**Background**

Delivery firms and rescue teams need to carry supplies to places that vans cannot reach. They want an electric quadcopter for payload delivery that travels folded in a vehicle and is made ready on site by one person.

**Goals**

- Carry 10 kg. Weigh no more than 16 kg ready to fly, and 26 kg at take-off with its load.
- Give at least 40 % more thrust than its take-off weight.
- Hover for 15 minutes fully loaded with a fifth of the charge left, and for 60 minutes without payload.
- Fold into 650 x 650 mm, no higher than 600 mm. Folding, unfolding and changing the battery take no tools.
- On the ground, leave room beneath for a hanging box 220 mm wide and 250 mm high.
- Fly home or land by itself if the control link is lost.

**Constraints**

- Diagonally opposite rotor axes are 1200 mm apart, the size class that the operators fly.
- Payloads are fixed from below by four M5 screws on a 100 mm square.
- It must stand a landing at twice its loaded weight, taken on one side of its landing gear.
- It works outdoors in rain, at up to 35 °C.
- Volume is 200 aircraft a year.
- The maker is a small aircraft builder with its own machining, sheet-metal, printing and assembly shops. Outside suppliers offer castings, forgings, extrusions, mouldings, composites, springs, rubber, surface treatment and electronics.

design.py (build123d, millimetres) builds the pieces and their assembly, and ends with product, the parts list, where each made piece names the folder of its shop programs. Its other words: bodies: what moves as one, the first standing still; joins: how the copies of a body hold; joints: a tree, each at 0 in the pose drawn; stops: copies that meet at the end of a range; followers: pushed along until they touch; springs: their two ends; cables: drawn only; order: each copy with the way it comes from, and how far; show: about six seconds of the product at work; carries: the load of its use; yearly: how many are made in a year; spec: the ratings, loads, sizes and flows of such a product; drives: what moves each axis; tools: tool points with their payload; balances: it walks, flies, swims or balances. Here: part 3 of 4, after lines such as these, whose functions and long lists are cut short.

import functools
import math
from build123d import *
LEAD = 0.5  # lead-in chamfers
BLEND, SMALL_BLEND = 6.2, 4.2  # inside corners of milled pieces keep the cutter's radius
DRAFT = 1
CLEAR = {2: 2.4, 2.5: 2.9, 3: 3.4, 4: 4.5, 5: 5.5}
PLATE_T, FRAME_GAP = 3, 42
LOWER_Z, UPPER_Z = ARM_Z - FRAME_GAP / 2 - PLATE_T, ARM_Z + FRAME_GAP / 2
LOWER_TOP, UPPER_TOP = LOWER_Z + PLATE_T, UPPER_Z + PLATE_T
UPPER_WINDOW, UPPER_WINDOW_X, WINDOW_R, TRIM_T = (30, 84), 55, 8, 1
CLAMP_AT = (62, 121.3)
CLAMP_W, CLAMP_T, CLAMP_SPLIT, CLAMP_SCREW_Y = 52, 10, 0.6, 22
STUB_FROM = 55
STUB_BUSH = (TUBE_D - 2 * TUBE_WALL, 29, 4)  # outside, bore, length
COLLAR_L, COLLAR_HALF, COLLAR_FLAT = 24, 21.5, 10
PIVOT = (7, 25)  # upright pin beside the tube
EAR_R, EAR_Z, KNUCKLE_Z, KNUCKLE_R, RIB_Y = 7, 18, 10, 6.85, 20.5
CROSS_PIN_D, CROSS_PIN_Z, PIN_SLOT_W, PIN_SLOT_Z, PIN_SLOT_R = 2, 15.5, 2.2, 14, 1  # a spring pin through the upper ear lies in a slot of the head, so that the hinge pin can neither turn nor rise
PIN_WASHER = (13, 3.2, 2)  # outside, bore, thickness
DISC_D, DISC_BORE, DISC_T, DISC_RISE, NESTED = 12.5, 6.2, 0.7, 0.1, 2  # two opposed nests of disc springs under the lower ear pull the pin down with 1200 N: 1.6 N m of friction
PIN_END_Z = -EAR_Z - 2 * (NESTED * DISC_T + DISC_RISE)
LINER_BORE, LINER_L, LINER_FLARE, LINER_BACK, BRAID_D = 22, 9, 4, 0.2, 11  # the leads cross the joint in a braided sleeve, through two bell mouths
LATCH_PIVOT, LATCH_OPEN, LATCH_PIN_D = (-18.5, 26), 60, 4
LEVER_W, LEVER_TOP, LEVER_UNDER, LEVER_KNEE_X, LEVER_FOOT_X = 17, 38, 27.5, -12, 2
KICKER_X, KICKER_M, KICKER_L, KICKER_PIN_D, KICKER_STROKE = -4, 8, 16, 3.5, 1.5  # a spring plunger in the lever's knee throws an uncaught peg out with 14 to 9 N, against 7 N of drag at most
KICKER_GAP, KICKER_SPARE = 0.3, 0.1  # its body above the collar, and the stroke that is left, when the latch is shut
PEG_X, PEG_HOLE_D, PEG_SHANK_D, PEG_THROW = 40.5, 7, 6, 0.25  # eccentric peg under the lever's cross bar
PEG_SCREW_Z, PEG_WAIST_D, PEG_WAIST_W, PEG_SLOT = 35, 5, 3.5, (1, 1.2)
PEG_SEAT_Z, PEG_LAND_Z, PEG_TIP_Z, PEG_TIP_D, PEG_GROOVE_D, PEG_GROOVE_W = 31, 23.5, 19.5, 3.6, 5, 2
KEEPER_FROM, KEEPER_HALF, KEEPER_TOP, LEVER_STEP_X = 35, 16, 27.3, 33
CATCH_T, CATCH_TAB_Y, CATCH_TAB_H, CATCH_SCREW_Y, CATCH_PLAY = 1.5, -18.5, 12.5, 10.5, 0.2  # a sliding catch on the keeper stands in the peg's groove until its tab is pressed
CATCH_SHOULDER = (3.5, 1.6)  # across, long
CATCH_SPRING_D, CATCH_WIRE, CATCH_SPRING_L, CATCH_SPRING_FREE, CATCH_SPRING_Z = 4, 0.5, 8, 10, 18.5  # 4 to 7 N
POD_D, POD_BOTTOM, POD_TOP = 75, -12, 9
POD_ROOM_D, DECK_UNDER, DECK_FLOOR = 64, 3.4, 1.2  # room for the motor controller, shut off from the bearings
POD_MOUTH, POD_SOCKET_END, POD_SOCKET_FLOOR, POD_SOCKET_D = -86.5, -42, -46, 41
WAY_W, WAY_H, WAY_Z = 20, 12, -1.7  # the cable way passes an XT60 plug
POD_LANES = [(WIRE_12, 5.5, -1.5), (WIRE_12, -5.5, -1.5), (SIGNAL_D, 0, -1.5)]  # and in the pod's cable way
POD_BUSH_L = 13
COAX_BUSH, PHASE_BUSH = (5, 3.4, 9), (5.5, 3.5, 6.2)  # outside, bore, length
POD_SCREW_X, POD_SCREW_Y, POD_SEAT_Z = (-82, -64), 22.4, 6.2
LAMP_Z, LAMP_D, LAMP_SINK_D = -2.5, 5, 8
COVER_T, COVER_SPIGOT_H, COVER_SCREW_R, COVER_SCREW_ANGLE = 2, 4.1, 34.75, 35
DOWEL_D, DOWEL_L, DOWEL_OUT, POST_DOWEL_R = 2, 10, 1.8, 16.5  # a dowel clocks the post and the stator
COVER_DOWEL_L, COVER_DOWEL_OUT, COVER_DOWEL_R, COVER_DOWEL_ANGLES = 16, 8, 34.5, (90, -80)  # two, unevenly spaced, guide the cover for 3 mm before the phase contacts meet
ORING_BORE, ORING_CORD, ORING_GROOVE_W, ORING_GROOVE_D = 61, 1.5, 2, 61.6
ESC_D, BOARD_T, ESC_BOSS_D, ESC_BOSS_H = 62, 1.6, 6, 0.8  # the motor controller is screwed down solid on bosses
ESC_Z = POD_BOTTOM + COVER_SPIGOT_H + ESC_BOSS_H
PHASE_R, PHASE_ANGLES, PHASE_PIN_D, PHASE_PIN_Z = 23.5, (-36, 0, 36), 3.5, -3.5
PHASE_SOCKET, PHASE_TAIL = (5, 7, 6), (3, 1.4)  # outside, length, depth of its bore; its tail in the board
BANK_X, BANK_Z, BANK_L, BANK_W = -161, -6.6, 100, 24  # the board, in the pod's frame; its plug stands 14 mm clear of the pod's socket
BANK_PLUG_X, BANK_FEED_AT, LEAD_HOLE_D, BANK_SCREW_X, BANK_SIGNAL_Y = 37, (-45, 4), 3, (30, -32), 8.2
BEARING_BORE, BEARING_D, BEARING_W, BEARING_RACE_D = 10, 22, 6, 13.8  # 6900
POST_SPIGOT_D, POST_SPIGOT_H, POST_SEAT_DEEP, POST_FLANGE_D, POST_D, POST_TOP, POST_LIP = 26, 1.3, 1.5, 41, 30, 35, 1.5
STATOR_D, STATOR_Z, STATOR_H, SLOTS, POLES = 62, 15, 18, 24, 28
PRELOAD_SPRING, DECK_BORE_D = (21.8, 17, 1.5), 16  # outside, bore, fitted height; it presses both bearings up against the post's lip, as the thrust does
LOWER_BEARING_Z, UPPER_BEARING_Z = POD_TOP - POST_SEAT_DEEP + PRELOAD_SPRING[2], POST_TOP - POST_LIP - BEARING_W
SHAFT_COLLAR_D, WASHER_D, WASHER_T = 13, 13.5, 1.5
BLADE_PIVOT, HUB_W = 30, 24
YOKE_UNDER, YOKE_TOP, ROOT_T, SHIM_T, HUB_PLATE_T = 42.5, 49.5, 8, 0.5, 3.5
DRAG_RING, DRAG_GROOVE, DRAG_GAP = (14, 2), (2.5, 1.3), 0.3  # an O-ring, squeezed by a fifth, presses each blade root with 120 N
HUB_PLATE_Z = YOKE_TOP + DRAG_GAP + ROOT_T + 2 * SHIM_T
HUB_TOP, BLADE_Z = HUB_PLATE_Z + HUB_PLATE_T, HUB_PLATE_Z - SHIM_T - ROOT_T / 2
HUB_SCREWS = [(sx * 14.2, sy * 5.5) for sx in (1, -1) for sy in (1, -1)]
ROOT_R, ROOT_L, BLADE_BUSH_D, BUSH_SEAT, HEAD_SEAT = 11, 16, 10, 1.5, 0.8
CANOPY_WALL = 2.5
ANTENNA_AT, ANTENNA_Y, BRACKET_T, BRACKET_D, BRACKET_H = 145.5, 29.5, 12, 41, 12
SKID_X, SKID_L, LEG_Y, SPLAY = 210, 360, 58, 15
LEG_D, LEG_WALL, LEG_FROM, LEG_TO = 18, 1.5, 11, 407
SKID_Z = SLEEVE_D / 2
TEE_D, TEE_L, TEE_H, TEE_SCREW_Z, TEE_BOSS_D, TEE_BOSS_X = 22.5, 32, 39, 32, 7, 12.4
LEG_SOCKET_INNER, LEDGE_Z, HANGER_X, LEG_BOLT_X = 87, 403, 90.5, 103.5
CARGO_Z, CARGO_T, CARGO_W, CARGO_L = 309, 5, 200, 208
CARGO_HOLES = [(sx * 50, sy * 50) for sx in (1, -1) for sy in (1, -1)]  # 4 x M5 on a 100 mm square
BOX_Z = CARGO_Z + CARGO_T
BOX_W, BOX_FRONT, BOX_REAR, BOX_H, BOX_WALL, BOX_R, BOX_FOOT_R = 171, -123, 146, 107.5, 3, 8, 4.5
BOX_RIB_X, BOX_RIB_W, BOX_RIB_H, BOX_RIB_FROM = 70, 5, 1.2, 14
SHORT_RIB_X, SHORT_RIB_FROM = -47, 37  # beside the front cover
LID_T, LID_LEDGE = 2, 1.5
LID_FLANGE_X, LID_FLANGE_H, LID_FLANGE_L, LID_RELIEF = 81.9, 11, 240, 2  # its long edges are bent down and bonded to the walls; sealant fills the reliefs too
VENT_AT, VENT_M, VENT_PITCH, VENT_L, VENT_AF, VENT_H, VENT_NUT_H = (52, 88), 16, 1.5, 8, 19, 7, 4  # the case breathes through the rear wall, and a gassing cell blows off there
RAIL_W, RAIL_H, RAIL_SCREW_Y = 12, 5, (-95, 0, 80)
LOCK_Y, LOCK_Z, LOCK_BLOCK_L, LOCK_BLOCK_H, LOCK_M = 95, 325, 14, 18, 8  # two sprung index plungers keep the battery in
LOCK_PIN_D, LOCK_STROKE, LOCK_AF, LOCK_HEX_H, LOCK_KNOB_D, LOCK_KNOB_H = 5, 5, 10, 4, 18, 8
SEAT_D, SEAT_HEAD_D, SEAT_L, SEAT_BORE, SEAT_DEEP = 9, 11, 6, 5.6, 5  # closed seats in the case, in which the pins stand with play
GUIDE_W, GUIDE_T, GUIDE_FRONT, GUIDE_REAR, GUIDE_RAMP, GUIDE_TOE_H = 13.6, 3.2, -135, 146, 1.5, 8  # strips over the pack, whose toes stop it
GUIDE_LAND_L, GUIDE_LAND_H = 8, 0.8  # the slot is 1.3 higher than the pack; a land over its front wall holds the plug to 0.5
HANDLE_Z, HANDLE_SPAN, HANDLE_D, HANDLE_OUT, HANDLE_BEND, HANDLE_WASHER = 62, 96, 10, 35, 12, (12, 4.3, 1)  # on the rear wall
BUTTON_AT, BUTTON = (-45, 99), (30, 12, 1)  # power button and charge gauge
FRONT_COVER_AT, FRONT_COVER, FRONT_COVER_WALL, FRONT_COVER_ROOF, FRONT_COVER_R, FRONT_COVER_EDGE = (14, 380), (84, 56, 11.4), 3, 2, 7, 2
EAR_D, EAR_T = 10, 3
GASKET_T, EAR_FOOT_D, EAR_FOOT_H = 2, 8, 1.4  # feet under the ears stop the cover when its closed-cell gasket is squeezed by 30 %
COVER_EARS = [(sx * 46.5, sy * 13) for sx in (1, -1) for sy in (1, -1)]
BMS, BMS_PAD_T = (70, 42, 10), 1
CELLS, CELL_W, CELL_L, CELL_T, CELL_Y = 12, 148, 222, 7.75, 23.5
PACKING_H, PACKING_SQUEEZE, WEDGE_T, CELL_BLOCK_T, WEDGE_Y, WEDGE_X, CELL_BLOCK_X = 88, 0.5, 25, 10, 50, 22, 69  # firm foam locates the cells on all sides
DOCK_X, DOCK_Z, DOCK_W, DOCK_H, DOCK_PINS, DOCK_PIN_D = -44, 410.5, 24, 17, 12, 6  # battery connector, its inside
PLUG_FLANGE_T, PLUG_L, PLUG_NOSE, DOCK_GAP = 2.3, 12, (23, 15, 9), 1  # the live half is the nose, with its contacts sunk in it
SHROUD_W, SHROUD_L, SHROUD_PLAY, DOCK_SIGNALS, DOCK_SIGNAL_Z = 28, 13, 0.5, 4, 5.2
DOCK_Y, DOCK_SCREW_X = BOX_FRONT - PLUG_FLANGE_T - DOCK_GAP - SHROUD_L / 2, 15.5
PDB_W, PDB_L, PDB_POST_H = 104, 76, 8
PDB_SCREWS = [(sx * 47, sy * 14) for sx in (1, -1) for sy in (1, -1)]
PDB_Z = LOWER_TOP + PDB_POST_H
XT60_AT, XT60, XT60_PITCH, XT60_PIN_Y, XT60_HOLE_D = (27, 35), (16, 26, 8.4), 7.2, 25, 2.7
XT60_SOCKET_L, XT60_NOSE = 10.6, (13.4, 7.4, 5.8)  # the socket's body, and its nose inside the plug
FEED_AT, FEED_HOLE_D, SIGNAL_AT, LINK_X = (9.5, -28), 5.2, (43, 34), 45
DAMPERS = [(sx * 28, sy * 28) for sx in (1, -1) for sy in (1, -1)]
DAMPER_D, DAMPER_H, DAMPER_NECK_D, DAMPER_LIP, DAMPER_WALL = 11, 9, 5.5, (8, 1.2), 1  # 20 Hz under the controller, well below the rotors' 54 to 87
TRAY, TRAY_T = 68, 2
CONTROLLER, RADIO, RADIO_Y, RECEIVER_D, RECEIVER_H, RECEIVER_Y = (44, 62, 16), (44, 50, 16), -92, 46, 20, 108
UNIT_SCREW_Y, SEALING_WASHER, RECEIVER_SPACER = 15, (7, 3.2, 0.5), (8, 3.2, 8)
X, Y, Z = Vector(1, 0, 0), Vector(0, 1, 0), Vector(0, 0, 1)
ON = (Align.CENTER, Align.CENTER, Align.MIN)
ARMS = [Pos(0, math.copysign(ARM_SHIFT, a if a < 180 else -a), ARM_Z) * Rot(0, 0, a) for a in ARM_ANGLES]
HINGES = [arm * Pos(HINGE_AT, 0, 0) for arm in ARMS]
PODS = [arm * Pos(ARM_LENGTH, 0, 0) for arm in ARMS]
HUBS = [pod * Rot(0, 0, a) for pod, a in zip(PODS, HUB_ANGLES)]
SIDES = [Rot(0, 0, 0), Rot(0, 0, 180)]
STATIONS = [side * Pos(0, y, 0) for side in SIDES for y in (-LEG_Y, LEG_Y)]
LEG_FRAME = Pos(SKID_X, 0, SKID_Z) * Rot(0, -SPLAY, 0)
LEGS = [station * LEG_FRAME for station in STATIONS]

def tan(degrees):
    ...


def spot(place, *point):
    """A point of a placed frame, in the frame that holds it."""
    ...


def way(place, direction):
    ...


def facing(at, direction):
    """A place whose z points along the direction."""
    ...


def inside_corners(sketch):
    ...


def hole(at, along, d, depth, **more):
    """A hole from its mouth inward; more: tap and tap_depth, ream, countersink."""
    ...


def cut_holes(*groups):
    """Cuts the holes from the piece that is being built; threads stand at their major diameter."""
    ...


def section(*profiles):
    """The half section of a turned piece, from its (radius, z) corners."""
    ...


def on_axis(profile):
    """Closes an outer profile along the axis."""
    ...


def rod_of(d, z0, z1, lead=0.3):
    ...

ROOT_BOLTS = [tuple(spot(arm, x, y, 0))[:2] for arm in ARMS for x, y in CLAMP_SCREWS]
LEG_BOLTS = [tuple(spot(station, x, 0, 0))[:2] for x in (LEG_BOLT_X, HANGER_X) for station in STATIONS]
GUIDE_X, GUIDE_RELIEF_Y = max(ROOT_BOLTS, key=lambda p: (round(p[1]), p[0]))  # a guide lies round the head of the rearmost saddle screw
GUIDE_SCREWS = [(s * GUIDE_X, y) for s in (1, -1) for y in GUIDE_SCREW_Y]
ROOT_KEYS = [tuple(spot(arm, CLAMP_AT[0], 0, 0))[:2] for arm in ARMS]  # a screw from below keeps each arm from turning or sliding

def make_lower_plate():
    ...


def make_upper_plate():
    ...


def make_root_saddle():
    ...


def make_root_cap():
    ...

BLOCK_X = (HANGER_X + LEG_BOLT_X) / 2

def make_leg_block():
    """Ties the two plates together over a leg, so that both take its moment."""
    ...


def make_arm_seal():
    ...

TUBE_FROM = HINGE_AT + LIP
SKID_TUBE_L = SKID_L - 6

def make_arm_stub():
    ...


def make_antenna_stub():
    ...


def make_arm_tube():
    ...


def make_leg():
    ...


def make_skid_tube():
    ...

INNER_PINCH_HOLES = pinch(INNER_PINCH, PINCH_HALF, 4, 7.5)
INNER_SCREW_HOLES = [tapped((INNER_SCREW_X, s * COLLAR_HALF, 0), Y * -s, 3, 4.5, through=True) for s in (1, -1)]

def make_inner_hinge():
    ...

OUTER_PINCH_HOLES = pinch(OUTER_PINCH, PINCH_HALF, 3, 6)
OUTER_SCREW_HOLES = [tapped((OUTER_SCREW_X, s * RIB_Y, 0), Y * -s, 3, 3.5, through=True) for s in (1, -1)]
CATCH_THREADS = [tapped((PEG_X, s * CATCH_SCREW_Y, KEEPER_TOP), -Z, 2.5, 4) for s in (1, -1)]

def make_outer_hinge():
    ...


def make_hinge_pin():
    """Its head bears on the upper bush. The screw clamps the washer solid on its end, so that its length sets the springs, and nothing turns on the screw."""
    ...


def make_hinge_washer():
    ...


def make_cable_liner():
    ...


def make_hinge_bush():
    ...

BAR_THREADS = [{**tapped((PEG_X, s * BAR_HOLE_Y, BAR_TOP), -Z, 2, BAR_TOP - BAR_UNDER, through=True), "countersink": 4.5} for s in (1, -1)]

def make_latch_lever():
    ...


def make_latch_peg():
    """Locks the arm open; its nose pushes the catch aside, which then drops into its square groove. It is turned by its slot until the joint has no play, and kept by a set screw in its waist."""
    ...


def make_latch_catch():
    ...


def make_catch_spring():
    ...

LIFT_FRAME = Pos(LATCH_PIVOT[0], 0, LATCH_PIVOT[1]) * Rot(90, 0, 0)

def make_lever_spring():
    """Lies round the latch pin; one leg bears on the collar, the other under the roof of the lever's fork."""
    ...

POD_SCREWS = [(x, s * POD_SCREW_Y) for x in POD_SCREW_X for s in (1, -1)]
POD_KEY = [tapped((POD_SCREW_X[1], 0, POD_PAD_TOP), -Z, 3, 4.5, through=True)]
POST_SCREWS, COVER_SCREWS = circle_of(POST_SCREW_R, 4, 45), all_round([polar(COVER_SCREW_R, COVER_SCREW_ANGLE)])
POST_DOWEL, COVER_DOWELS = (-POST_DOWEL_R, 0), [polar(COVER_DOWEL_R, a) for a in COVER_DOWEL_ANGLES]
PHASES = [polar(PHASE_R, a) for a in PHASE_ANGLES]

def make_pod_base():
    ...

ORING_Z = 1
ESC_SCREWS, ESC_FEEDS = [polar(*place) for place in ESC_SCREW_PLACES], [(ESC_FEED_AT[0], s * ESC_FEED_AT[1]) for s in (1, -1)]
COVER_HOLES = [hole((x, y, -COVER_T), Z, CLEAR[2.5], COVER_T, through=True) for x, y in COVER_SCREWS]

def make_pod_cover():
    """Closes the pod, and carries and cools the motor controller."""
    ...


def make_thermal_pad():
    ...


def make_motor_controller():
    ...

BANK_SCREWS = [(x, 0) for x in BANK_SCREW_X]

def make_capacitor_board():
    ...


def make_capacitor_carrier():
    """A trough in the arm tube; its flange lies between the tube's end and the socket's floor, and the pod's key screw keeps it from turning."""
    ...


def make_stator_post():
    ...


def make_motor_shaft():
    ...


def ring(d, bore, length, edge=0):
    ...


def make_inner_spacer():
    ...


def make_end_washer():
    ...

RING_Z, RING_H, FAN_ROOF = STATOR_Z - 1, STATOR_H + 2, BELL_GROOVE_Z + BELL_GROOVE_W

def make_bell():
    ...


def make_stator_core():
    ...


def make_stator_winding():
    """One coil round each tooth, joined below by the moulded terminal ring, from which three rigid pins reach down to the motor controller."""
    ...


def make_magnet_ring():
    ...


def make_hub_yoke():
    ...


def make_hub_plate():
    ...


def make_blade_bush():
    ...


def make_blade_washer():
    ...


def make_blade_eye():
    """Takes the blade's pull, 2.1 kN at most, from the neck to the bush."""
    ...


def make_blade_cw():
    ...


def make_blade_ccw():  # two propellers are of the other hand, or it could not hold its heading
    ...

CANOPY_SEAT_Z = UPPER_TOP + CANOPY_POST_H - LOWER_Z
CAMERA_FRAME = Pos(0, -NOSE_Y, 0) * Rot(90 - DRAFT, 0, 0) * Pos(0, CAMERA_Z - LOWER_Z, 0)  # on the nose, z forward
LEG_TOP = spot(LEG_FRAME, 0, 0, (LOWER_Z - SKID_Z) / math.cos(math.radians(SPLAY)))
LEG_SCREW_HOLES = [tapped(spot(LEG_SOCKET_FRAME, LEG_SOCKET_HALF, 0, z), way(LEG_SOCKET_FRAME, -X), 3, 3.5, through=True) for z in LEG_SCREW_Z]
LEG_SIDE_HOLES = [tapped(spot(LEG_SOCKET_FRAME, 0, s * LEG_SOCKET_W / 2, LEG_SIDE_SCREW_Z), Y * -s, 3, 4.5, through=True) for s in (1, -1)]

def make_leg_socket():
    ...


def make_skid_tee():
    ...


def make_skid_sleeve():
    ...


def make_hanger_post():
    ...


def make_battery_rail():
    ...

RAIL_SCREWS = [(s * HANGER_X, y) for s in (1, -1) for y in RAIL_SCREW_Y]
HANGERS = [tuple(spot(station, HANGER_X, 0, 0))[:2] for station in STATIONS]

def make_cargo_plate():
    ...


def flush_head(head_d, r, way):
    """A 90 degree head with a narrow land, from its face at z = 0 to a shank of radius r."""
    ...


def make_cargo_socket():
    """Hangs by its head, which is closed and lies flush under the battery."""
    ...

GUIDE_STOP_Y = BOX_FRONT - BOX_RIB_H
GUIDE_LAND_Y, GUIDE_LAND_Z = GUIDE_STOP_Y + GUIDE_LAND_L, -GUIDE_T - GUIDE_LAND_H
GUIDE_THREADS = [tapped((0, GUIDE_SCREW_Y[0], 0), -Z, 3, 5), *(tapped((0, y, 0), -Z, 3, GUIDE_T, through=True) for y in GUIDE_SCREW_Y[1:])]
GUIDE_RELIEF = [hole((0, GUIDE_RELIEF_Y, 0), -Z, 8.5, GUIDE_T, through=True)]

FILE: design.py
def make_battery_guide():
    """Keeps the pack's top below the screw heads under the lower plate; its toe meets a rib of the case."""
    with BuildPart() as guide:
        with BuildSketch(Plane.YZ):
            Polygon((GUIDE_FRONT, 0), (GUIDE_FRONT, -GUIDE_T - GUIDE_TOE_H), (GUIDE_STOP_Y, -GUIDE_T - GUIDE_TOE_H), (GUIDE_STOP_Y, GUIDE_LAND_Z),
                    (GUIDE_LAND_Y - GUIDE_LAND_H, GUIDE_LAND_Z), (GUIDE_LAND_Y, -GUIDE_T), (GUIDE_REAR - GUIDE_RAMP, -GUIDE_T), (GUIDE_REAR, GUIDE_RAMP - GUIDE_T), (GUIDE_REAR, 0), align=None)
        extrude(amount=GUIDE_W / 2, both=True)
        cut_holes(GUIDE_THREADS, GUIDE_RELIEF)
    return guide.part


# ---- Battery: its origin lies under the middle of the aircraft, on the cargo plate
BOX_L, BOX_Y = BOX_REAR - BOX_FRONT, (BOX_FRONT + BOX_REAR) / 2
BOX_FACE = Pos(0, BOX_FRONT, BOX_H) * Rot(90 + DRAFT, 0, 0) * Pos(0, -BOX_H, 0)  # the front wall, z forward
BOX_BACK = Pos(0, BOX_REAR, BOX_H) * Rot(0, 0, 180) * Rot(90 + DRAFT, 0, 0) * Pos(0, -BOX_H, 0)  # the rear wall, z backward
FRONT_COVER_FRAME = BOX_FACE * Pos(FRONT_COVER_AT[0], FRONT_COVER_AT[1] - BOX_Z, 0)
BMS_WAYS, HANDLE_FEET = [(-22, 14), (22, 14)], [(s * HANDLE_SPAN / 2, HANDLE_Z) for s in (1, -1)]
SEAT_Z = LOCK_Z - BOX_Z
SEAT_X = BOX_W / 2 - (BOX_H - SEAT_Z) * tan(DRAFT)
BOX_HOLES = [*(hole(spot(wall, x, y, 0), way(wall, -Z), d, BOX_WALL + 0.2, through=True)
               for wall, points, d in ((FRONT_COVER_FRAME, COVER_EARS, 4), (FRONT_COVER_FRAME, BMS_WAYS, 12), (BOX_BACK, HANDLE_FEET, CLEAR[4]), (BOX_BACK, [BUTTON_AT], 3),
                                       (BOX_BACK, [VENT_AT], VENT_M + 0.5)) for x, y in points),
             *(hole((s * (SEAT_X + 0.2), LOCK_Y, SEAT_Z), X * -s, SEAT_D, BOX_WALL + 0.4, through=True, countersink=SEAT_HEAD_D + 0.4) for s in (1, -1))]
DOCK_NOTCH_Z = DOCK_Z - DOCK_H / 2 - BOX_Z


def box_outline(inset):
    with BuildSketch() as sketch:
        with Locations((0, BOX_Y)):
            RectangleRounded(BOX_W - 2 * inset, BOX_L - 2 * inset, BOX_R - inset)
    return sketch.sketch


@functools.cache
def box_form(inset):
    with BuildPart() as form:
        extrude(Plane.XY.offset(BOX_H) * box_outline(inset), inset - BOX_H, taper=DRAFT)
        fillet(form.edges().group_by(Axis.Z)[0], BOX_FOOT_R - inset)
        if not inset:
            with BuildSketch(Plane.XY.offset(BOX_H)):
                with Locations(*((s * BOX_RIB_X, BOX_Y) for s in (1, -1))):
                    Rectangle(BOX_RIB_W + 3, BOX_L + 2 * BOX_RIB_H)
            extrude(amount=BOX_RIB_FROM - BOX_H, taper=DRAFT)
            with BuildSketch(Plane.XY.offset(BOX_H)):
                with Locations((SHORT_RIB_X, BOX_FRONT - BOX_RIB_H)):
                    Rectangle(BOX_RIB_W + 1, 2 * BOX_WALL, align=(Align.CENTER, Align.MIN))
            extrude(amount=SHORT_RIB_FROM - BOX_H, taper=DRAFT)
    return form.part


def case_moulding():
    with BuildPart() as case:
        add(box_form(0))
        add(box_form(BOX_WALL), mode=Mode.SUBTRACT)
        extrude(Plane.XY.offset(BOX_H) * box_outline(LID_LEDGE), -LID_T, taper=DRAFT, mode=Mode.SUBTRACT)
        with BuildSketch(Plane.XZ.offset(-BOX_FRONT)):
            with Locations((DOCK_X, DOCK_NOTCH_Z)):
                Trapezoid(DOCK_W + 2.4, BOX_H - DOCK_NOTCH_Z + 1, 87, rotation=180, align=(Align.CENTER, Align.MAX))
        extrude(amount=2 * BOX_WALL, both=True, mode=Mode.SUBTRACT)
    return case.part


def make_battery_case():
    with BuildPart() as case:
        add(case_moulding())
        cut_holes(BOX_HOLES)
    return case.part


LID_BEND_X = LID_FLANGE_X - 2 * LID_T


def lid_flat(to_x):
    """The lid's top, with its two flanges laid flat as far as this x."""
    with BuildSketch() as sketch:
        add(box_outline(LID_LEDGE + 0.2))
        with Locations(*((s * (LID_BEND_X - LID_RELIEF + BOX_W / 2), BOX_Y) for s in (1, -1))):
            Rectangle(BOX_W, LID_FLANGE_L + 2 * LID_RELIEF, mode=Mode.SUBTRACT)
        with Locations((0, BOX_Y)):
            Rectangle(2 * to_x, LID_FLANGE_L)
    return sketch.sketch


def make_battery_lid():
    with BuildPart() as lid:
        extrude(lid_flat(LID_BEND_X), LID_T)
        with BuildSketch(Plane.XZ.offset(-BOX_Y)):
            with Locations((LID_BEND_X, -LID_T)):
                Circle(2 * LID_T)
                Circle(LID_T, mode=Mode.SUBTRACT)
                Rectangle(2 * LID_T, 2 * LID_T, align=(Align.MIN, Align.MIN), mode=Mode.INTERSECT)
            with Locations((LID_FLANGE_X, -LID_T)):
                Rectangle(LID_T, LID_FLANGE_H - 2 * LID_T, align=(Align.MAX, Align.MAX))
            mirror(about=Plane.YZ)
        extrude(amount=LID_FLANGE_L / 2, both=True)
    return lid.part


def cover_flange():
    with BuildSketch() as flange:
        RectangleRounded(*FRONT_COVER[:2], FRONT_COVER_R)
        for x, y in COVER_EARS:
            with Locations((x - math.copysign(EAR_D / 2, x), y)):
                SlotCenterToCenter(EAR_D, EAR_D)
        fillet(inside_corners(flange.sketch_local), 2.6)
    return flange.sketch


def cover_room():
    with BuildSketch() as room:
        RectangleRounded(*(v - 2 * FRONT_COVER_WALL for v in FRONT_COVER[:2]), SMALL_BLEND)
    return room.sketch


EAR_HOLES = [hole((x, y, EAR_T), -Z, CLEAR[3], EAR_T + EAR_FOOT_H, through=True) for x, y in COVER_EARS]


def make_front_cover():
    """Houses the battery's protection board, and carries its heat into the rotors' wash."""
    w, h, deep = FRONT_COVER
    with BuildPart() as cover:
        with BuildSketch():
            RectangleRounded(w, h, FRONT_COVER_R)
        extrude(amount=deep)
        chamfer(cover.edges().group_by(Axis.Z)[-1], FRONT_COVER_EDGE)
        extrude(cover_flange(), EAR_T)
        with BuildSketch():
            with Locations(*COVER_EARS):
                Circle(EAR_FOOT_D / 2)
        extrude(amount=-EAR_FOOT_H)
        extrude(cover_room(), deep - FRONT_COVER_ROOF, mode=Mode.SUBTRACT)
        cut_holes(EAR_HOLES)
    return cover.part


def make_front_gasket():
    with BuildPart() as gasket:
        with BuildSketch():
            RectangleRounded(*FRONT_COVER[:2], FRONT_COVER_R)
            add(cover_room(), mode=Mode.SUBTRACT)
        extrude(amount=GASKET_T)
    return gasket.part


def make_protection_pad():
    with BuildPart() as pad:
        with BuildSketch():
            RectangleRounded(*BMS[:2], 3)
        extrude(amount=BMS_PAD_T)
    return pad.part


SEAT_R = (SEAT_D - 0.06) / 2
SEAT_HOLE = [hole((0, 0, 0), Z, SEAT_BORE, SEAT_DEEP, countersink=SEAT_BORE + 0.6)]
SEAT_PROFILE = [*flush_head(SEAT_HEAD_D, SEAT_R, 1), (SEAT_R, SEAT_L - 0.3), (SEAT_R - 0.3, SEAT_L)]


def make_lock_seat():
    with BuildPart() as seat:
        revolve(section(SEAT_PROFILE, on_axis(SEAT_PROFILE)))
        cut_holes(SEAT_HOLE)
    return seat.part


def make_cell_stack():
    """Twelve pouch cells in series, their tabs welded to a board at the front."""
    with BuildPart() as stack:
        with BuildSketch(Plane.XZ):
            with Locations(*((0, (k + 0.5) * CELL_T) for k in range(CELLS))):
                RectangleRounded(CELL_W, CELL_T + 0.02, 2.5)
        extrude(amount=CELL_L / 2, both=True)
        with Locations((0, -CELL_L / 2, 6)):
            Box(CELL_W - 30, 4, CELLS * CELL_T - 12, align=(Align.CENTER, Align.MAX, Align.MIN))
    return stack.part


CELL_PAD, CELL_PAD_R = (CELL_W - 20, CELL_L - 20, 10), 5  # a soft cushion for the cells to swell into; the lid presses it down with about 50 N


def make_cell_pad():
    with BuildPart() as pad:
        with BuildSketch():
            RectangleRounded(*CELL_PAD[:2], CELL_PAD_R)
        extrude(amount=CELL_PAD[2])
    return pad.part


PACKING_Z = BOX_WALL + 2


def packing(gap, thickness):
    """Fills the gap between the cells and a drafted wall; gap is its width at the rim."""
    foot = gap + PACKING_SQUEEZE - (BOX_H - PACKING_Z) * tan(DRAFT)
    with BuildPart() as foam:
        with BuildSketch():
            Polygon((0, 0), (foot, 0), (foot + PACKING_H * tan(DRAFT), PACKING_H), (0, PACKING_H), align=None)
        extrude(amount=thickness)
    return foam.part


def make_cell_wedge():
    return packing((BOX_W - CELL_W) / 2 - BOX_WALL, WEDGE_T)


def make_cell_block():
    return packing(CELL_Y - CELL_L / 2 - BOX_FRONT - BOX_WALL, CELL_BLOCK_T)


def dock_contacts(y, depth, play):
    """Two poles, and the shorter signal contacts above them, from y toward the battery."""
    return [*(hole((s * DOCK_PINS / 2, y, -1), Y, DOCK_PIN_D + play, depth) for s in (1, -1)),
            *(hole((2.5 * (k - (DOCK_SIGNALS - 1) / 2), y, DOCK_SIGNAL_Z), Y, 1 + play, depth - 2) for k in range(DOCK_SIGNALS))]


def make_dock_plug():
    """Slides down into the notch of the case and is bedded in sealant; its nose points to -y."""
    nose_w, nose_h, nose_l = PLUG_NOSE
    with BuildPart() as plug:
        with Locations((0, -PLUG_FLANGE_T, 0)):
            Box(nose_w, nose_l, nose_h, align=(Align.CENTER, Align.MAX, Align.CENTER))
            chamfer(plug.edges().group_by(Axis.Y)[0], 1)
            Box(DOCK_W, PLUG_L, DOCK_H, align=(Align.CENTER, Align.MIN, Align.CENTER))
        with Locations((0, -PLUG_FLANGE_T, -DOCK_H / 2)):
            Box(DOCK_W + 6, PLUG_FLANGE_T, BOX_H - DOCK_NOTCH_Z, align=(Align.CENTER, Align.MIN, Align.MIN))
        with Locations((0, BOX_WALL + 0.35, 0)):
            Box(DOCK_W + 6, 2, DOCK_H, align=(Align.CENTER, Align.MIN, Align.CENTER))
        cut_holes(dock_contacts(-PLUG_FLANGE_T - nose_l, nose_l, 0.1))
    return plug.part


DOCK_TOP = LOWER_Z - DOCK_Z


def make_dock_socket():
    """A shroud round the pins, which float in it; they are dead unless the pack is home."""
    nose_w, nose_h, nose_l = PLUG_NOSE
    with BuildPart() as socket:
        with BuildSketch(Plane.XZ):
            with Locations((0, DOCK_TOP)):
                RectangleRounded(SHROUD_W, DOCK_TOP + nose_h / 2 + 2.5, 2, align=(Align.CENTER, Align.MAX))
                Rectangle(2 * DOCK_SCREW_X + 7, 5, align=(Align.CENTER, Align.MAX))
        extrude(amount=SHROUD_L / 2, both=True)
        with Locations((0, SHROUD_L / 2, 0)):
            Box(nose_w + 2 * SHROUD_PLAY, nose_l, nose_h + 2 * SHROUD_PLAY, align=(Align.CENTER, Align.MAX, Align.CENTER), mode=Mode.SUBTRACT)
        for pin in dock_contacts(SHROUD_L / 2 - nose_l, nose_l - 1.5, 0):
            with Locations(facing(pin["at"], Y)):
                Cylinder(pin["d"] / 2, pin["depth"], align=ON)
        cut_holes([hole((s * DOCK_SCREW_X, 0, DOCK_TOP), -Z, 3, 5) for s in (1, -1)])
    return socket.part


def make_battery_handle():
    half, top = HANDLE_SPAN / 2, HANDLE_OUT - HANDLE_D / 2
    with BuildPart() as handle:
        with BuildLine(Plane.XZ) as bow:
            FilletPolyline((half, 0), (half, top), (-half, top), (-half, 0), radius=HANDLE_BEND)
        with BuildSketch():
            with Locations((half, 0)):
                Circle(HANDLE_D / 2)
        sweep(path=bow.line)
        cut_holes([hole((s * half, 0, 0), Z, 4, 10) for s in (1, -1)])
    return handle.part


def make_power_button():
    w, h, t = BUTTON
    with BuildPart() as panel:
        with BuildSketch():
            RectangleRounded(w, h, 2)
        extrude(amount=t)
        with Locations((h / 2 - w / 2, 0, t)):
            Cylinder(h / 3, LEAD, align=ON)
    return panel.part


# ---- Avionics
def make_power_board():
    with BuildPart() as board:
        with BuildSketch():
            RectangleRounded(PDB_W, PDB_L, 4)
            with Locations(*PDB_SCREWS):
                Circle(1.6, mode=Mode.SUBTRACT)
            with GridLocations(2 * XT60_AT[0], 2 * XT60_PIN_Y, 2, 2):
                with GridLocations(XT60_PITCH, 0, 2, 1):
                    Circle(XT60_HOLE_D / 2, mode=Mode.SUBTRACT)
            with Locations(FEED_AT, (-FEED_AT[0], FEED_AT[1])):
                Circle(FEED_HOLE_D / 2, mode=Mode.SUBTRACT)
        extrude(amount=BOARD_T)
    return board.part


TRAY_HOLES = [hole((x, y, TRAY_T), -Z, DAMPER_NECK_D, TRAY_T, through=True) for x, y in DAMPERS]


def make_controller_tray():
    with BuildPart() as tray:
        with BuildSketch():
            RectangleRounded(TRAY, TRAY, 6)
        extrude(amount=TRAY_T)
        cut_holes(TRAY_HOLES)
    return tray.part


def make_damper():
    """A hollow ball, whose lips button through the plate and the tray."""
    lip_d, lip_t = DAMPER_LIP
    with BuildPart() as damper:
        with Locations((0, 0, DAMPER_H / 2)):
            Sphere(DAMPER_D / 2)
            Box(DAMPER_D, DAMPER_D, DAMPER_H, mode=Mode.INTERSECT)
        for z, t, side in ((0, PLATE_T, -Z), (DAMPER_H, TRAY_T, Z)):
            with Locations(facing((0, 0, z), side)):
                Cylinder(DAMPER_NECK_D / 2, t, align=ON)
                with Locations((0, 0, t)):
                    Cylinder(lip_d / 2, lip_t, align=ON)
        with Locations((0, 0, DAMPER_H / 2)):
            Sphere(DAMPER_D / 2 - DAMPER_WALL, mode=Mode.SUBTRACT)
            Cylinder(DAMPER_NECK_D / 2 - DAMPER_WALL, 3 * DAMPER_H, mode=Mode.SUBTRACT)
    return damper.part


UNIT_THREADS = [hole((0, s * UNIT_SCREW_Y, 0), Z, 3, 6) for s in (1, -1)]


def make_flight_controller():
    w, length, h = CONTROLLER
    with BuildPart() as unit:
        Box(w, length, h, align=ON)
        chamfer(unit.edges().group_by(Axis.Z)[-1], 2)
        with Locations(*((s * w / 2, y, h / 2) for s in (1, -1) for y in (-16, 0, 16))):
            Box(2, 12, 5, mode=Mode.SUBTRACT)
    return unit.part


def make_radio():
    w, length, h = RADIO
    with BuildPart() as unit:
        Box(w, length, h, align=ON)
        fillet(unit.edges().filter_by(Axis.Z), 3)
        with Locations((0, 0, h)):
            with GridLocations(5, 0, 7, 1):
                Box(2.5, length, 6, mode=Mode.SUBTRACT)
        cut_holes(UNIT_THREADS)
    return unit.part


def make_satellite_receiver():
    with BuildPart() as unit:
        Cylinder(RECEIVER_D / 2, RECEIVER_H, align=ON)
        fillet(unit.edges().group_by(Axis.Z)[-1], 5)
        cut_holes(UNIT_THREADS)
    return unit.part


def make_protection_board():
    with BuildPart() as unit:
        Box(*BMS, align=ON)
        fillet(unit.edges().filter_by(Axis.Z), 3)
    return unit.part


def make_motor_plug():  # the board's XT60 socket and the arm's plug, which pulls out of it, are one piece
    with BuildPart() as plug:
        Box(*XT60, align=ON)
        chamfer(plug.edges().filter_by(Axis.Y).group_by(Axis.X)[-1], 2.5)
    return plug.part


def make_pod_socket():
    nose_w, nose_l, nose_h = XT60_NOSE
    face = XT60_SOCKET_L - XT60[1] / 2
    with BuildPart() as socket:
        add(make_motor_plug())
        split(bisect_by=Plane.XZ.offset(-face), keep=Keep.TOP)
        with Locations((0, face, XT60[2] / 2)):
            Box(nose_w, nose_l, nose_h, align=(Align.CENTER, Align.MIN, Align.CENTER))
    return socket.part


def make_pod_plug():
    with BuildPart() as plug:
        add(make_motor_plug())
        add(make_pod_socket(), mode=Mode.SUBTRACT)
    return plug.part


# ---- Standard parts
def screw(d, length, head_d, head_h, key, dome):
    with BuildPart() as piece:
        Cylinder(head_d / 2, head_h, align=ON)
        if dome:
            chamfer(piece.edges().group_by(Axis.Z)[-1], head_h * 0.7)
        else:
            chamfer(piece.edges().group_by(Axis.Z)[-1], d / 12)
        Cylinder(d / 2, length, align=(Align.CENTER, Align.CENTER, Align.MAX))
        chamfer(piece.edges().group_by(Axis.Z)[0], d / 8)
        with BuildSketch(Plane.XY.offset(head_h)):
            RegularPolygon(key / 2, 6, major_radius=False)
        extrude(amount=-head_h * 0.6, mode=Mode.SUBTRACT)
    return piece.part


@functools.cache
def make_cap_screw(d, length):  # ISO 4762
    return screw(d, length, {2.5: 4.5, 3: 5.5, 4: 7}[d], d, {2.5: 2, 3: 2.5, 4: 3}[d], False)


@functools.cache
def make_button_screw(d, length):  # ISO 7380
    return screw(d, length, 1.9 * d, 0.55 * d, {3: 2, 4: 2.5}[d], True)


@functools.cache
def make_tapping_screw(length):
    with BuildPart() as piece:
        revolve(section([(0, -length), (0.3, -length), (1.45, 2.3 - length), (1.45, 0), (2.75, 0), (2.75, 1.4), (1.8, 2.4), (0, 2.4)]))
    return piece.part


@functools.cache
def make_lock_nut():  # ISO 10511 M3
    with BuildPart() as nut:
        with BuildSketch():
            RegularPolygon(2.75, 6, major_radius=False)
        extrude(amount=2.4)
        Cylinder(2.6, 4, align=ON)
        Hole(1.5)
    return nut.part


def make_flush_screw():  # ISO 10642 M2 x 6
    with BuildPart() as piece:
        revolve(section([(0, -6), (0.8, -6), (1, -5.8), (1, -1.24), (2.24, 0), (0, 0)]))
        with BuildSketch():
            RegularPolygon(0.65, 6, major_radius=False)
        extrude(amount=-0.8, mode=Mode.SUBTRACT)
    return piece.part


def make_set_screw():  # ISO 4026 M3 x 4
    with BuildPart() as piece:
        Cylinder(1.5, 4, align=(Align.CENTER, Align.CENTER, Align.MAX))
        chamfer(piece.edges().group_by(Axis.Z)[0], 0.36)
        with BuildSketch():
            RegularPolygon(0.75, 6, major_radius=False)
        extrude(amount=-1.5, mode=Mode.SUBTRACT)
    return piece.part


def make_spring_pin(d, length):  # ISO 8750; it is 0.3 over size until it is driven in
    with BuildPart() as pin:
        revolve(section(rod_of(d + 0.06, -length / 2, length / 2, d / 12), [(d / 3, length / 2), (d / 3, -length / 2)]))
    return pin.part


KICKER_HEAD_D, KICKER_HEAD_Z, KICKER_HEAD_H = 5, 3, 2
KICKER_OUT = KICKER_STROKE - KICKER_SPARE


def make_kicker_body():
    """Stands on its lower face; its spring is not drawn."""
    lip, roof = KICKER_HEAD_Z - KICKER_OUT, KICKER_HEAD_Z + KICKER_HEAD_H + KICKER_SPARE
    r, room = KICKER_PIN_D / 2 + 0.05, KICKER_HEAD_D / 2 + 0.05
    with BuildPart() as body:
        revolve(section(rod_of(KICKER_M, 0, KICKER_L, 0.7), [(0, KICKER_L), (0, roof), (room, roof), (room, lip), (r, lip), (r, 0)]))
        with BuildSketch(Plane.XY.offset(KICKER_L)):
            RegularPolygon(2, 6, major_radius=False)
        extrude(amount=-3, mode=Mode.SUBTRACT)
    return body.part


def make_kicker_pin():
    with BuildPart() as pin:
        with Locations((0, 0, -KICKER_GAP)):
            Cylinder(KICKER_PIN_D / 2, KICKER_GAP + KICKER_HEAD_Z, align=ON)
        fillet(pin.edges().group_by(Axis.Z)[0], 1.2)
        with Locations((0, 0, KICKER_HEAD_Z)):
            Cylinder(KICKER_HEAD_D / 2, KICKER_HEAD_H, align=ON)
    return pin.part


def make_catch_screw():  # DIN 923 M2.5 x 1.6
    d, length = CATCH_SHOULDER
    with BuildPart() as piece:
        revolve(section([(0, -3.1), (1, -3.1), (1.25, -2.85), (1.25, 0), (d / 2, 0), (d / 2, length), (2.75, length), (2.75, length + 1.4), (2.35, length + 1.8), (0, length + 1.8)]))
        with Locations((0, 0, length + 1.8)):
            Box(6, 0.6, 1.8, mode=Mode.SUBTRACT)
    return piece.part


def make_disc_spring():  # DIN 2093 A 12.5, drawn at two thirds of its travel
    with BuildPart() as spring:
        revolve(section([(DISC_BORE / 2, DISC_RISE), (DISC_D / 2, 0), (DISC_D / 2, DISC_T), (DISC_BORE / 2, DISC_RISE + DISC_T)]))
    return spring.part


def make_insert():  # heat-set, M3
    with BuildPart() as insert:
        Cylinder(2, BOX_WALL, align=(Align.CENTER, Align.CENTER, Align.MAX))
        Hole(1.5)
    return insert.part


def make_dowel(length):  # ISO 2338
    with BuildPart() as pin:
        Cylinder(DOWEL_D / 2, length, align=ON)
        chamfer(pin.edges().filter_by(GeomType.CIRCLE), 0.2)
    return pin.part


def make_grommet(d, bore, length):
    with BuildPart() as grommet:
        Cylinder(d / 2, length, align=ON)
        Cylinder(d / 2 + 1.2, 1.2, align=(Align.CENTER, Align.CENTER, Align.MAX))
        Hole(bore / 2)
    return grommet.part


def make_pod_grommet():
    """Is slit, and goes round the three leads and into the cable way once the cover is on."""
    with BuildPart() as grommet:
        for lip, length in ((0, POD_BUSH_L), (3, -1.2)):
            with BuildSketch():
                SlotOverall(WAY_W + lip, WAY_H + lip)
            extrude(amount=length)
        for d, across, up in POD_LANES:
            with Locations((across, up, 0)):
                Hole(d / 2)
    return grommet.part


def make_window_trim():
    def band(lip):
        with BuildSketch() as sketch:
            RectangleRounded(*(v + 2 * lip for v in UPPER_WINDOW), WINDOW_R + lip)
            RectangleRounded(*(v - 2 * TRIM_T for v in UPPER_WINDOW), WINDOW_R - TRIM_T, mode=Mode.SUBTRACT)
        return sketch.sketch

    with BuildPart() as trim:
        extrude(band(0), -PLATE_T - TRIM_T)
        extrude(band(2), TRIM_T)
    return trim.part


def make_phase_socket():
    d, length, depth = PHASE_SOCKET
    with BuildPart() as socket:
        Cylinder(d / 2, length, align=ON)
        Cylinder(PHASE_TAIL[0] / 2, PHASE_TAIL[1], align=(Align.CENTER, Align.CENTER, Align.MAX))
        cut_holes([hole((0, 0, length), -Z, PHASE_PIN_D, depth, countersink=PHASE_PIN_D + 1.2)])
    return socket.part


def make_o_ring(bore, cord):
    with BuildPart() as seal:
        Torus((bore + cord) / 2, cord / 2)
    return seal.part


def make_standoff(length):
    with BuildPart() as post:
        with BuildSketch():
            RegularPolygon(2.75, 6, major_radius=False)
            Circle(1.5, mode=Mode.SUBTRACT)
        extrude(amount=length)
    return post.part


def make_lamp():  # LED 5
    with BuildPart() as lamp:
        Cylinder(LAMP_D / 2, 8.6, align=ON)
        fillet(lamp.edges().group_by(Axis.Z)[-1], 2.45)
        Cylinder(2.9, 1, align=ON)
        Box(3, 0.5, 4, align=(Align.CENTER, Align.CENTER, Align.MAX))
    return lamp.part


LOCK_STEM_D, LOCK_SHOULDER_Z = 3, -7


def make_lock_body():
    """Its hexagon stands on the rail's outer face, at z = 0; its spring is not drawn."""
    with BuildPart() as body:
        with BuildSketch():
            RegularPolygon(LOCK_AF / 2, 6, major_radius=False)
        extrude(amount=LOCK_HEX_H)
        Cylinder(LOCK_M / 2, RAIL_W, align=(Align.CENTER, Align.CENTER, Align.MAX))
        chamfer(body.edges().group_by(Axis.Z)[0], 0.7)
        Hole(LOCK_STEM_D / 2 + 0.05)
        cut_holes([hole((0, 0, -RAIL_W), Z, LOCK_PIN_D + 0.1, RAIL_W + LOCK_SHOULDER_Z + LOCK_STROKE)])
    return body.part


def make_lock_pin():
    """Pulled out and given a quarter turn, it stays back while the pack is changed."""
    tip, r, stem, knob, top = -RAIL_W - LOCK_STROKE, LOCK_PIN_D / 2, LOCK_STEM_D / 2, LOCK_KNOB_D / 2, LOCK_HEX_H + LOCK_KNOB_H
    profile = [(r - LEAD, tip), (r, tip + LEAD), (r, LOCK_SHOULDER_Z), (stem, LOCK_SHOULDER_Z), (stem, LOCK_HEX_H), (LOCK_AF / 2, LOCK_HEX_H), (LOCK_AF / 2, top - 5), (knob, top - 3.5), (knob, top)]
    with BuildPart() as pin:
        revolve(section(profile, on_axis(profile)))
        fillet(pin.edges().group_by(Axis.Z)[-1], 1.5)
    return pin.part


def make_battery_vent():
    """Its sealing face lies at z = 0; the membrane and the valve under its cap are not drawn."""
    with BuildPart() as vent:
        with BuildSketch():
            RegularPolygon(VENT_AF / 2, 6, major_radius=False)
        extrude(amount=VENT_H / 2)
        Cylinder(VENT_AF / 2 - LEAD, VENT_H, align=ON)
        fillet(vent.edges().group_by(Axis.Z)[-1], 1)
        Cylinder(VENT_M / 2, VENT_L, align=(Align.CENTER, Align.CENTER, Align.MAX))
        cut_holes([hole((0, 0, -VENT_L), Z, VENT_M - 5, VENT_L + VENT_H - 1.5)])
        with BuildSketch(Plane.XY.offset(VENT_H / 2)):
            with PolarLocations(VENT_AF / 2, 6):
                Rectangle(VENT_AF / 2, 4)
        extrude(amount=1.5, mode=Mode.SUBTRACT)
    return vent.part


def make_vent_nut():
    with BuildPart() as nut:
        with BuildSketch():
            RegularPolygon(VENT_AF / 2 + 1.5, 6, major_radius=False)
            Circle(VENT_M / 2, mode=Mode.SUBTRACT)
        extrude(amount=VENT_NUT_H)
    return nut.part


if __name__ == "__main__":  # screws in tapped metal go in with medium thread locker
    UP, DOWN = Rot(0, 0, 0), Rot(180, 0, 0)  # a screw's head, above or below its work
    BOX = Pos(0, 0, BOX_Z)
    CANOPY = Pos(0, 0, LOWER_Z)
    CAMERA, FRONT = CANOPY * CAMERA_FRAME, BOX * FRONT_COVER_FRAME
    ANTENNA = ARMS[3] * Pos(ANTENNA_AT, 0, 0)
    COVERS = [pod * Pos(0, 0, POD_BOTTOM) for pod in PODS]
    ROOTS = [hub * side * Pos(BLADE_PIVOT, 0, 0) for hub in HUBS for side in SIDES]
    RAILS = [Pos(s * HANGER_X, 0, BOX_Z) for s in (1, -1)]
    LOCKS = [facing((s * (HANGER_X + RAIL_W / 2), LOCK_Y, LOCK_Z), X * s) for s in (1, -1)]
    KICKER = Pos(KICKER_X, 0, COLLAR_HALF + KICKER_GAP)
    DISCS = [Pos(*PIVOT, z) * turn * Pos(0, 0, k * DISC_T) for z, turn in ((-EAR_Z, DOWN), (PIN_END_Z, UP)) for k in range(NESTED)]
    BANKS = [pod * Pos(BANK_X, 0, BANK_Z) for pod in PODS]
    BANK_PLUG = Pos(BANK_PLUG_X + XT60_AT[1] - XT60_PIN_Y, 0, BOARD_T) * Rot(0, 0, -90)
    BACK, PACKING = BOX * BOX_BACK, BOX * Pos(0, CELL_Y, PACKING_Z)
    TRAY_Z, POCKET_Z = UPPER_TOP + DAMPER_H, LOWER_Z + CANOPY_SEAT_Z + CANOPY_WALL
    PLUGS = [Pos(sx * XT60_AT[0], sy * XT60_AT[1], PDB_Z + BOARD_T) for sx, sy in ((1, -1), (1, 1), (-1, 1), (-1, -1))]

    def each(places, piece, *inner):
        return [place * part * piece for place in places for part in inner or [Pos()]]

    def level(points, z, turn=UP):
        return [Pos(x, y, z) * turn for x, y in points]

    def heads(holes):
        """Where the heads of screws bear, at the mouths of their holes."""
        return [facing(h["at"], -h["along"]) for h in holes]

    def pinch_head(holes):
        return facing(holes[0]["at"] + Y * holes[0]["depth"], -Y)

    def against_cells(angle, half, along, thickness):
        return PACKING * Rot(0, 0, angle) * Pos(half, along + thickness / 2, 0) * Rot(90, 0, 0)

    WEDGES = [*(against_cells(a, CELL_W / 2, y, WEDGE_T) for a in (0, 180) for y in (-WEDGE_Y, WEDGE_Y)), *(against_cells(90, CELL_L / 2, x, WEDGE_T) for x in (-WEDGE_X, WEDGE_X))]
    BLOCKS = [against_cells(270, CELL_L / 2, x, CELL_BLOCK_T) for x in (-CELL_BLOCK_X, CELL_BLOCK_X)]
    cap, button, nut = make_cap_screw, make_button_screw, make_lock_nut()
    assembly = Compound(children=[
        Pos(0, 0, LOWER_Z) * make_lower_plate(),  # Lower plate-1
        Pos(0, 0, UPPER_Z) * make_upper_plate(),  # Upper plate-1
        *each(SIDES, make_window_trim(), Pos(UPPER_WINDOW_X, 0, UPPER_TOP)),  # Window trim
        *each(ARMS, make_root_saddle(), *(Pos(x, 0, 0) for x in CLAMP_AT)),  # Root saddle
        *each(ARMS, make_root_cap(), *(Pos(x, 0, 0) for x in CLAMP_AT)),  # Root cap
        *each(level(ROOT_KEYS, LOWER_Z, DOWN), button(3, 8)),  # Root screw
        *each(level(ROOT_BOLTS, LOWER_Z, DOWN), button(4, 10)),  # Saddle screw
        *each(level(ROOT_BOLTS, UPPER_TOP), cap(4, 35)),  # Clamp screw
        *each(STATIONS, make_leg_block(), Pos(BLOCK_X, 0, LOWER_TOP)),  # Leg block
        *each(ARMS, make_arm_seal(), Plane.YZ.offset(CLAMP_AT[1] + CLAMP_T / 2).location),  # Arm seal
        *each(ARMS[:3], make_arm_stub(), Pos(STUB_FROM, 0, 0)),  # Arm stub
        ARMS[3] * Pos(STUB_FROM, 0, 0) * make_antenna_stub(),  # Antenna stub-1
        *each(ARMS, make_grommet(*STUB_BUSH), Plane.YZ.offset(STUB_FROM).location),  # Stub grommet
        *each(HINGES, make_inner_hinge()),  # Inner hinge
        *each(HINGES, cap(4, 20), pinch_head(INNER_PINCH_HOLES)),  # Inner pinch screw
        *each(HINGES, button(3, 6), *heads(INNER_SCREW_HOLES)),  # Stub screw
        *each(HINGES, make_outer_hinge()),  # Outer hinge
        *each(HINGES, cap(3, 20), pinch_head(OUTER_PINCH_HOLES)),  # Outer pinch screw
        *each(HINGES, button(3, 5), *heads(OUTER_SCREW_HOLES)),  # Tube screw
        *each(HINGES, make_hinge_bush(), Pos(*PIVOT, KNUCKLE_Z), Pos(*PIVOT, -KNUCKLE_Z) * DOWN),  # Hinge bush
        *each(HINGES, make_hinge_pin(), Pos(*PIVOT, 0)),  # Hinge pin
        *each(HINGES, make_spring_pin(CROSS_PIN_D, 2 * EAR_R), facing((*PIVOT, CROSS_PIN_Z), Y)),  # Cross pin
        *each(HINGES, make_disc_spring(), *DISCS),  # Hinge spring
        *each(HINGES, make_hinge_washer(), Pos(*PIVOT, PIN_END_Z) * DOWN),  # Hinge washer
        *each(HINGES, button(3, 8), Pos(*PIVOT, PIN_END_Z - PIN_WASHER[2]) * DOWN),  # Hinge screw
        *each(HINGES, make_cable_liner(), *(facing(X * s * LINER_BACK, X * s) for s in (-1, 1))),  # Cable liner
        *each(HINGES, make_latch_lever()),  # Latch lever
        *each(HINGES, make_flush_screw(), *heads(BAR_THREADS)),  # Lever screw
        *each(HINGES, make_kicker_body(), KICKER),  # Kicker body
        *each(HINGES, make_kicker_pin(), KICKER),  # Kicker pin
        *each(HINGES, make_latch_peg(), Pos(PEG_X, 0, PEG_SEAT_Z)),  # Latch peg
        *each(HINGES, make_set_screw(), facing((PEG_X + PEG_WAIST_D / 2 + 4, PEG_THROW, PEG_SCREW_Z), X)),  # Peg screw
        *each(HINGES, make_spring_pin(LATCH_PIN_D, LEVER_W - 1), facing((LATCH_PIVOT[0], 0, LATCH_PIVOT[1]), Y)),  # Latch pin
        *each(HINGES, make_lever_spring(), LIFT_FRAME),  # Lever spring
        *each(HINGES, make_latch_catch(), Pos(PEG_X, 0, KEEPER_TOP)),  # Latch catch
        *each(HINGES, make_catch_spring(), facing((PEG_X, CATCH_TAB_Y, CATCH_SPRING_Z), Y)),  # Catch spring
        *each(HINGES, make_catch_screw(), *heads(CATCH_THREADS)),  # Catch screw
        *each(ARMS, make_arm_tube(), Pos(TUBE_FROM, 0, 0)),  # Arm tube
        *each(PODS, make_pod_base()),  # Pod base
        *each(PODS, cap(3, 12), *level(POD_SCREWS, POD_SEAT_Z)),  # Pod pinch screw
        *each(PODS, button(3, 8), *heads(POD_KEY)),  # Pod key screw
        *each(PODS, make_pod_grommet(), Pos(POD_SOCKET_FLOOR, 0, WAY_Z) * Plane.YZ.location),  # Pod grommet
        *each(PODS, make_capacitor_carrier()),  # Capacitor carrier
        *each(BANKS, make_capacitor_board()),  # Capacitor board
        *each(BANKS, make_pod_socket(), BANK_PLUG),  # Pod socket
        *each(BANKS, make_pod_plug(), BANK_PLUG),  # Pod plug
        *each(BANKS, make_tapping_screw(6.5), *level(BANK_SCREWS, BOARD_T)),  # Capacitor screw
        *each(PODS, make_dowel(DOWEL_L), Pos(*POST_DOWEL, POD_TOP - DOWEL_OUT)),  # Dowel
        *each(PODS, make_dowel(COVER_DOWEL_L), *level(COVER_DOWELS, POD_BOTTOM - COVER_DOWEL_OUT)),  # Cover dowel
        *each(PODS, make_grommet(*PHASE_BUSH), *level(PHASES, DECK_UNDER)),  # Phase grommet
        *each(PODS, make_lamp(), facing((POD_ROOM_D / 2 - 1.15, 0, LAMP_Z), X)),  # Lamp
        *each(COVERS, make_pod_cover()),  # Pod cover
        *each(COVERS, make_o_ring(ORING_BORE, ORING_CORD), Pos(0, 0, ORING_Z + ORING_GROOVE_W / 2)),  # Pod seal
        *each(COVERS, cap(2.5, 8), *heads(COVER_HOLES)),  # Cover screw
        *each(COVERS, make_thermal_pad(), Pos(0, 0, COVER_SPIGOT_H)),  # Thermal pad
        *each(PODS, make_motor_controller(), Pos(0, 0, ESC_Z)),  # Motor controller
        *each(PODS, make_phase_socket(), *level(PHASES, ESC_Z + BOARD_T)),  # Phase socket
        *each(PODS, cap(2.5, 5), *level(ESC_SCREWS, ESC_Z + BOARD_T)),  # Controller screw
        *each(PODS, make_stator_post()),  # Stator post
        *each(PODS, button(3, 10), *level(POST_SCREWS, DECK_UNDER, DOWN)),  # Post screw
        *each(PODS, make_stator_core(), Pos(0, 0, STATOR_Z)),  # Stator
        *each(PODS, make_stator_winding(), Pos(0, 0, STATOR_Z)),  # Winding
        *each(PODS, ring(BEARING_D, BEARING_RACE_D + 0.1, BEARING_W, 0.3), Pos(0, 0, LOWER_BEARING_Z), Pos(0, 0, UPPER_BEARING_Z)),  # Bearing outer ring
        *each(PODS, ring(BEARING_RACE_D, BEARING_BORE, BEARING_W), Pos(0, 0, LOWER_BEARING_Z), Pos(0, 0, UPPER_BEARING_Z)),  # Bearing inner ring
        *each(PODS, ring(*PRELOAD_SPRING), Pos(0, 0, POD_TOP - POST_SEAT_DEEP)),  # Preload spring
        *each(PODS, make_inner_spacer(), Pos(0, 0, LOWER_BEARING_Z + BEARING_W)),  # Inner spacer
        *each(HUBS, make_motor_shaft()),  # Motor shaft
        *each(HUBS, make_end_washer(), Pos(0, 0, LOWER_BEARING_Z - WASHER_T), Pos(0, 0, YOKE_TOP)),  # End washer
        *each(HUBS, button(4, 8), Pos(0, 0, LOWER_BEARING_Z - WASHER_T) * DOWN, Pos(0, 0, YOKE_TOP + WASHER_T)),  # Shaft screw
        *each(HUBS, make_bell()),  # Bell
        *each(HUBS, make_magnet_ring(), Pos(0, 0, RING_Z)),  # Magnet ring
        *each(HUBS, make_hub_yoke()),  # Hub yoke
        *each(HUBS, make_hub_plate()),  # Hub plate
        *each(HUBS, button(3, 25), *level(HUB_SCREWS, HUB_TOP)),  # Hub screw
        *each(ROOTS, button(4, 20), Pos(0, 0, HUB_TOP - HEAD_SEAT)),  # Blade screw
        *each(ROOTS, make_blade_bush(), Pos(0, 0, YOKE_TOP - BUSH_SEAT)),  # Blade bush
        *each(ROOTS, make_o_ring(*DRAG_RING), Pos(0, 0, YOKE_TOP + (DRAG_GAP - DRAG_GROOVE[1]) / 2)),  # Drag ring
        *each(ROOTS, make_blade_washer(), Pos(0, 0, YOKE_TOP + DRAG_GAP), Pos(0, 0, HUB_PLATE_Z - SHIM_T)),  # Blade washer
        *each(ROOTS[0:2] + ROOTS[4:6], make_blade_cw(), Pos(0, 0, BLADE_Z)),  # Blade CW
        *each(ROOTS[2:4] + ROOTS[6:8], make_blade_ccw(), Pos(0, 0, BLADE_Z)),  # Blade CCW
        *each(ROOTS, make_blade_eye(), Pos(0, 0, BLADE_Z)),  # Blade eye
        *each(STATIONS, make_leg_socket(), Pos(LEG_TOP)),  # Leg socket
        *each(level(LEG_BOLTS[:4], UPPER_TOP), cap(4, 55)),  # Leg bolt
        *each(level(LEG_BOLTS[4:], UPPER_TOP), cap(4, 80)),  # Hanger bolt
        *each(LEGS, make_leg(), Pos(0, 0, LEG_FROM) * Rot(0, -90, 0)),  # Leg
        *each(STATIONS, button(3, 5), *(Pos(LEG_TOP) * head for head in heads(LEG_SCREW_HOLES + LEG_SIDE_HOLES))),  # Leg screw
        *each(LEGS, make_skid_tee()),  # Skid tee
        *each(LEGS, cap(3, 30), facing((TEE_BOSS_X, 0, TEE_SCREW_Z), X)),  # Tee bolt
        *each(LEGS, nut, facing((-TEE_BOSS_X, 0, TEE_SCREW_Z), -X)),  # Tee nut
        *each(SIDES, make_skid_tube(), LEG_FRAME * Rot(0, 0, 90) * Pos(-SKID_TUBE_L / 2, 0, 0)),  # Skid tube
        *each(SIDES, make_skid_sleeve(), *(facing((SKID_X, s * SKID_L / 2, SKID_Z), Y * -s) for s in (-1, 1))),  # Skid sleeve
        *each(level(HANGERS, BOX_Z + RAIL_H), make_hanger_post()),  # Hanger post
        *each(level(HANGERS, CARGO_Z, DOWN), button(4, 20)),  # Cargo screw
        Pos(0, 0, CARGO_Z) * make_cargo_plate(),  # Cargo plate-1
        *each(level(CARGO_HOLES, BOX_Z), make_cargo_socket()),  # Cargo socket
        *each(RAILS, make_battery_rail()),  # Battery rail
        *each(level(RAIL_SCREWS, BOX_Z + RAIL_H), button(3, 10)),  # Rail screw
        *each(level([(s * GUIDE_X, 0) for s in (1, -1)], LOWER_Z), make_battery_guide()),  # Battery guide
        *each(level(GUIDE_SCREWS, LOWER_TOP), button(3, 6)),  # Guide screw
        *each(LOCKS, make_lock_body()),  # Lock body
        *each(LOCKS, make_lock_pin()),  # Lock pin
        BOX * make_battery_case(),  # Battery case-1
        *each([BOX], make_lock_seat(), *(facing((s * SEAT_X, LOCK_Y, SEAT_Z), X * -s) for s in (1, -1))),  # Lock seat
        BACK * Pos(0, HANDLE_Z, 0) * make_battery_handle(),  # Battery handle-1
        *each([BACK], ring(*HANDLE_WASHER), *level(HANDLE_FEET, -BOX_WALL, DOWN)),  # Handle washer
        *each([BACK], button(4, 12), *level(HANDLE_FEET, -BOX_WALL - HANDLE_WASHER[2], DOWN)),  # Handle screw
        BACK * Pos(*BUTTON_AT, 0) * make_power_button(),  # Power button-1
        BACK * Pos(*VENT_AT, 0) * make_battery_vent(),  # Battery vent-1
        BACK * Pos(*VENT_AT, -BOX_WALL) * DOWN * make_vent_nut(),  # Vent nut-1
        BOX * Pos(0, 0, BOX_H - LID_T) * make_battery_lid(),  # Battery lid-1
        BOX * Pos(0, CELL_Y, BOX_WALL) * make_cell_stack(),  # Cell stack-1
        BOX * Pos(0, CELL_Y, BOX_WALL + CELLS * CELL_T) * make_cell_pad(),  # Cell pad-1
        *each(WEDGES, make_cell_wedge()),  # Cell wedge
        *each(BLOCKS, make_cell_block()),  # Cell block
        FRONT * make_front_gasket(),  # Front gasket-1
        FRONT * Pos(0, 0, EAR_FOOT_H) * make_front_cover(),  # Front cover-1
        FRONT * make_protection_board(),  # Protection board-1
        FRONT * Pos(0, 0, BMS[2]) * make_protection_pad(),  # Protection pad-1
        *each([FRONT], button(3, 8), *level(COVER_EARS, EAR_FOOT_H + EAR_T)),  # Front screw
        *each([FRONT], make_insert(), *level(COVER_EARS, 0)),  # Front nut
        Pos(DOCK_X, BOX_FRONT, DOCK_Z) * make_dock_plug(),  # Battery plug-1
        Pos(DOCK_X, DOCK_Y, DOCK_Z) * make_dock_socket(),  # Battery socket-1
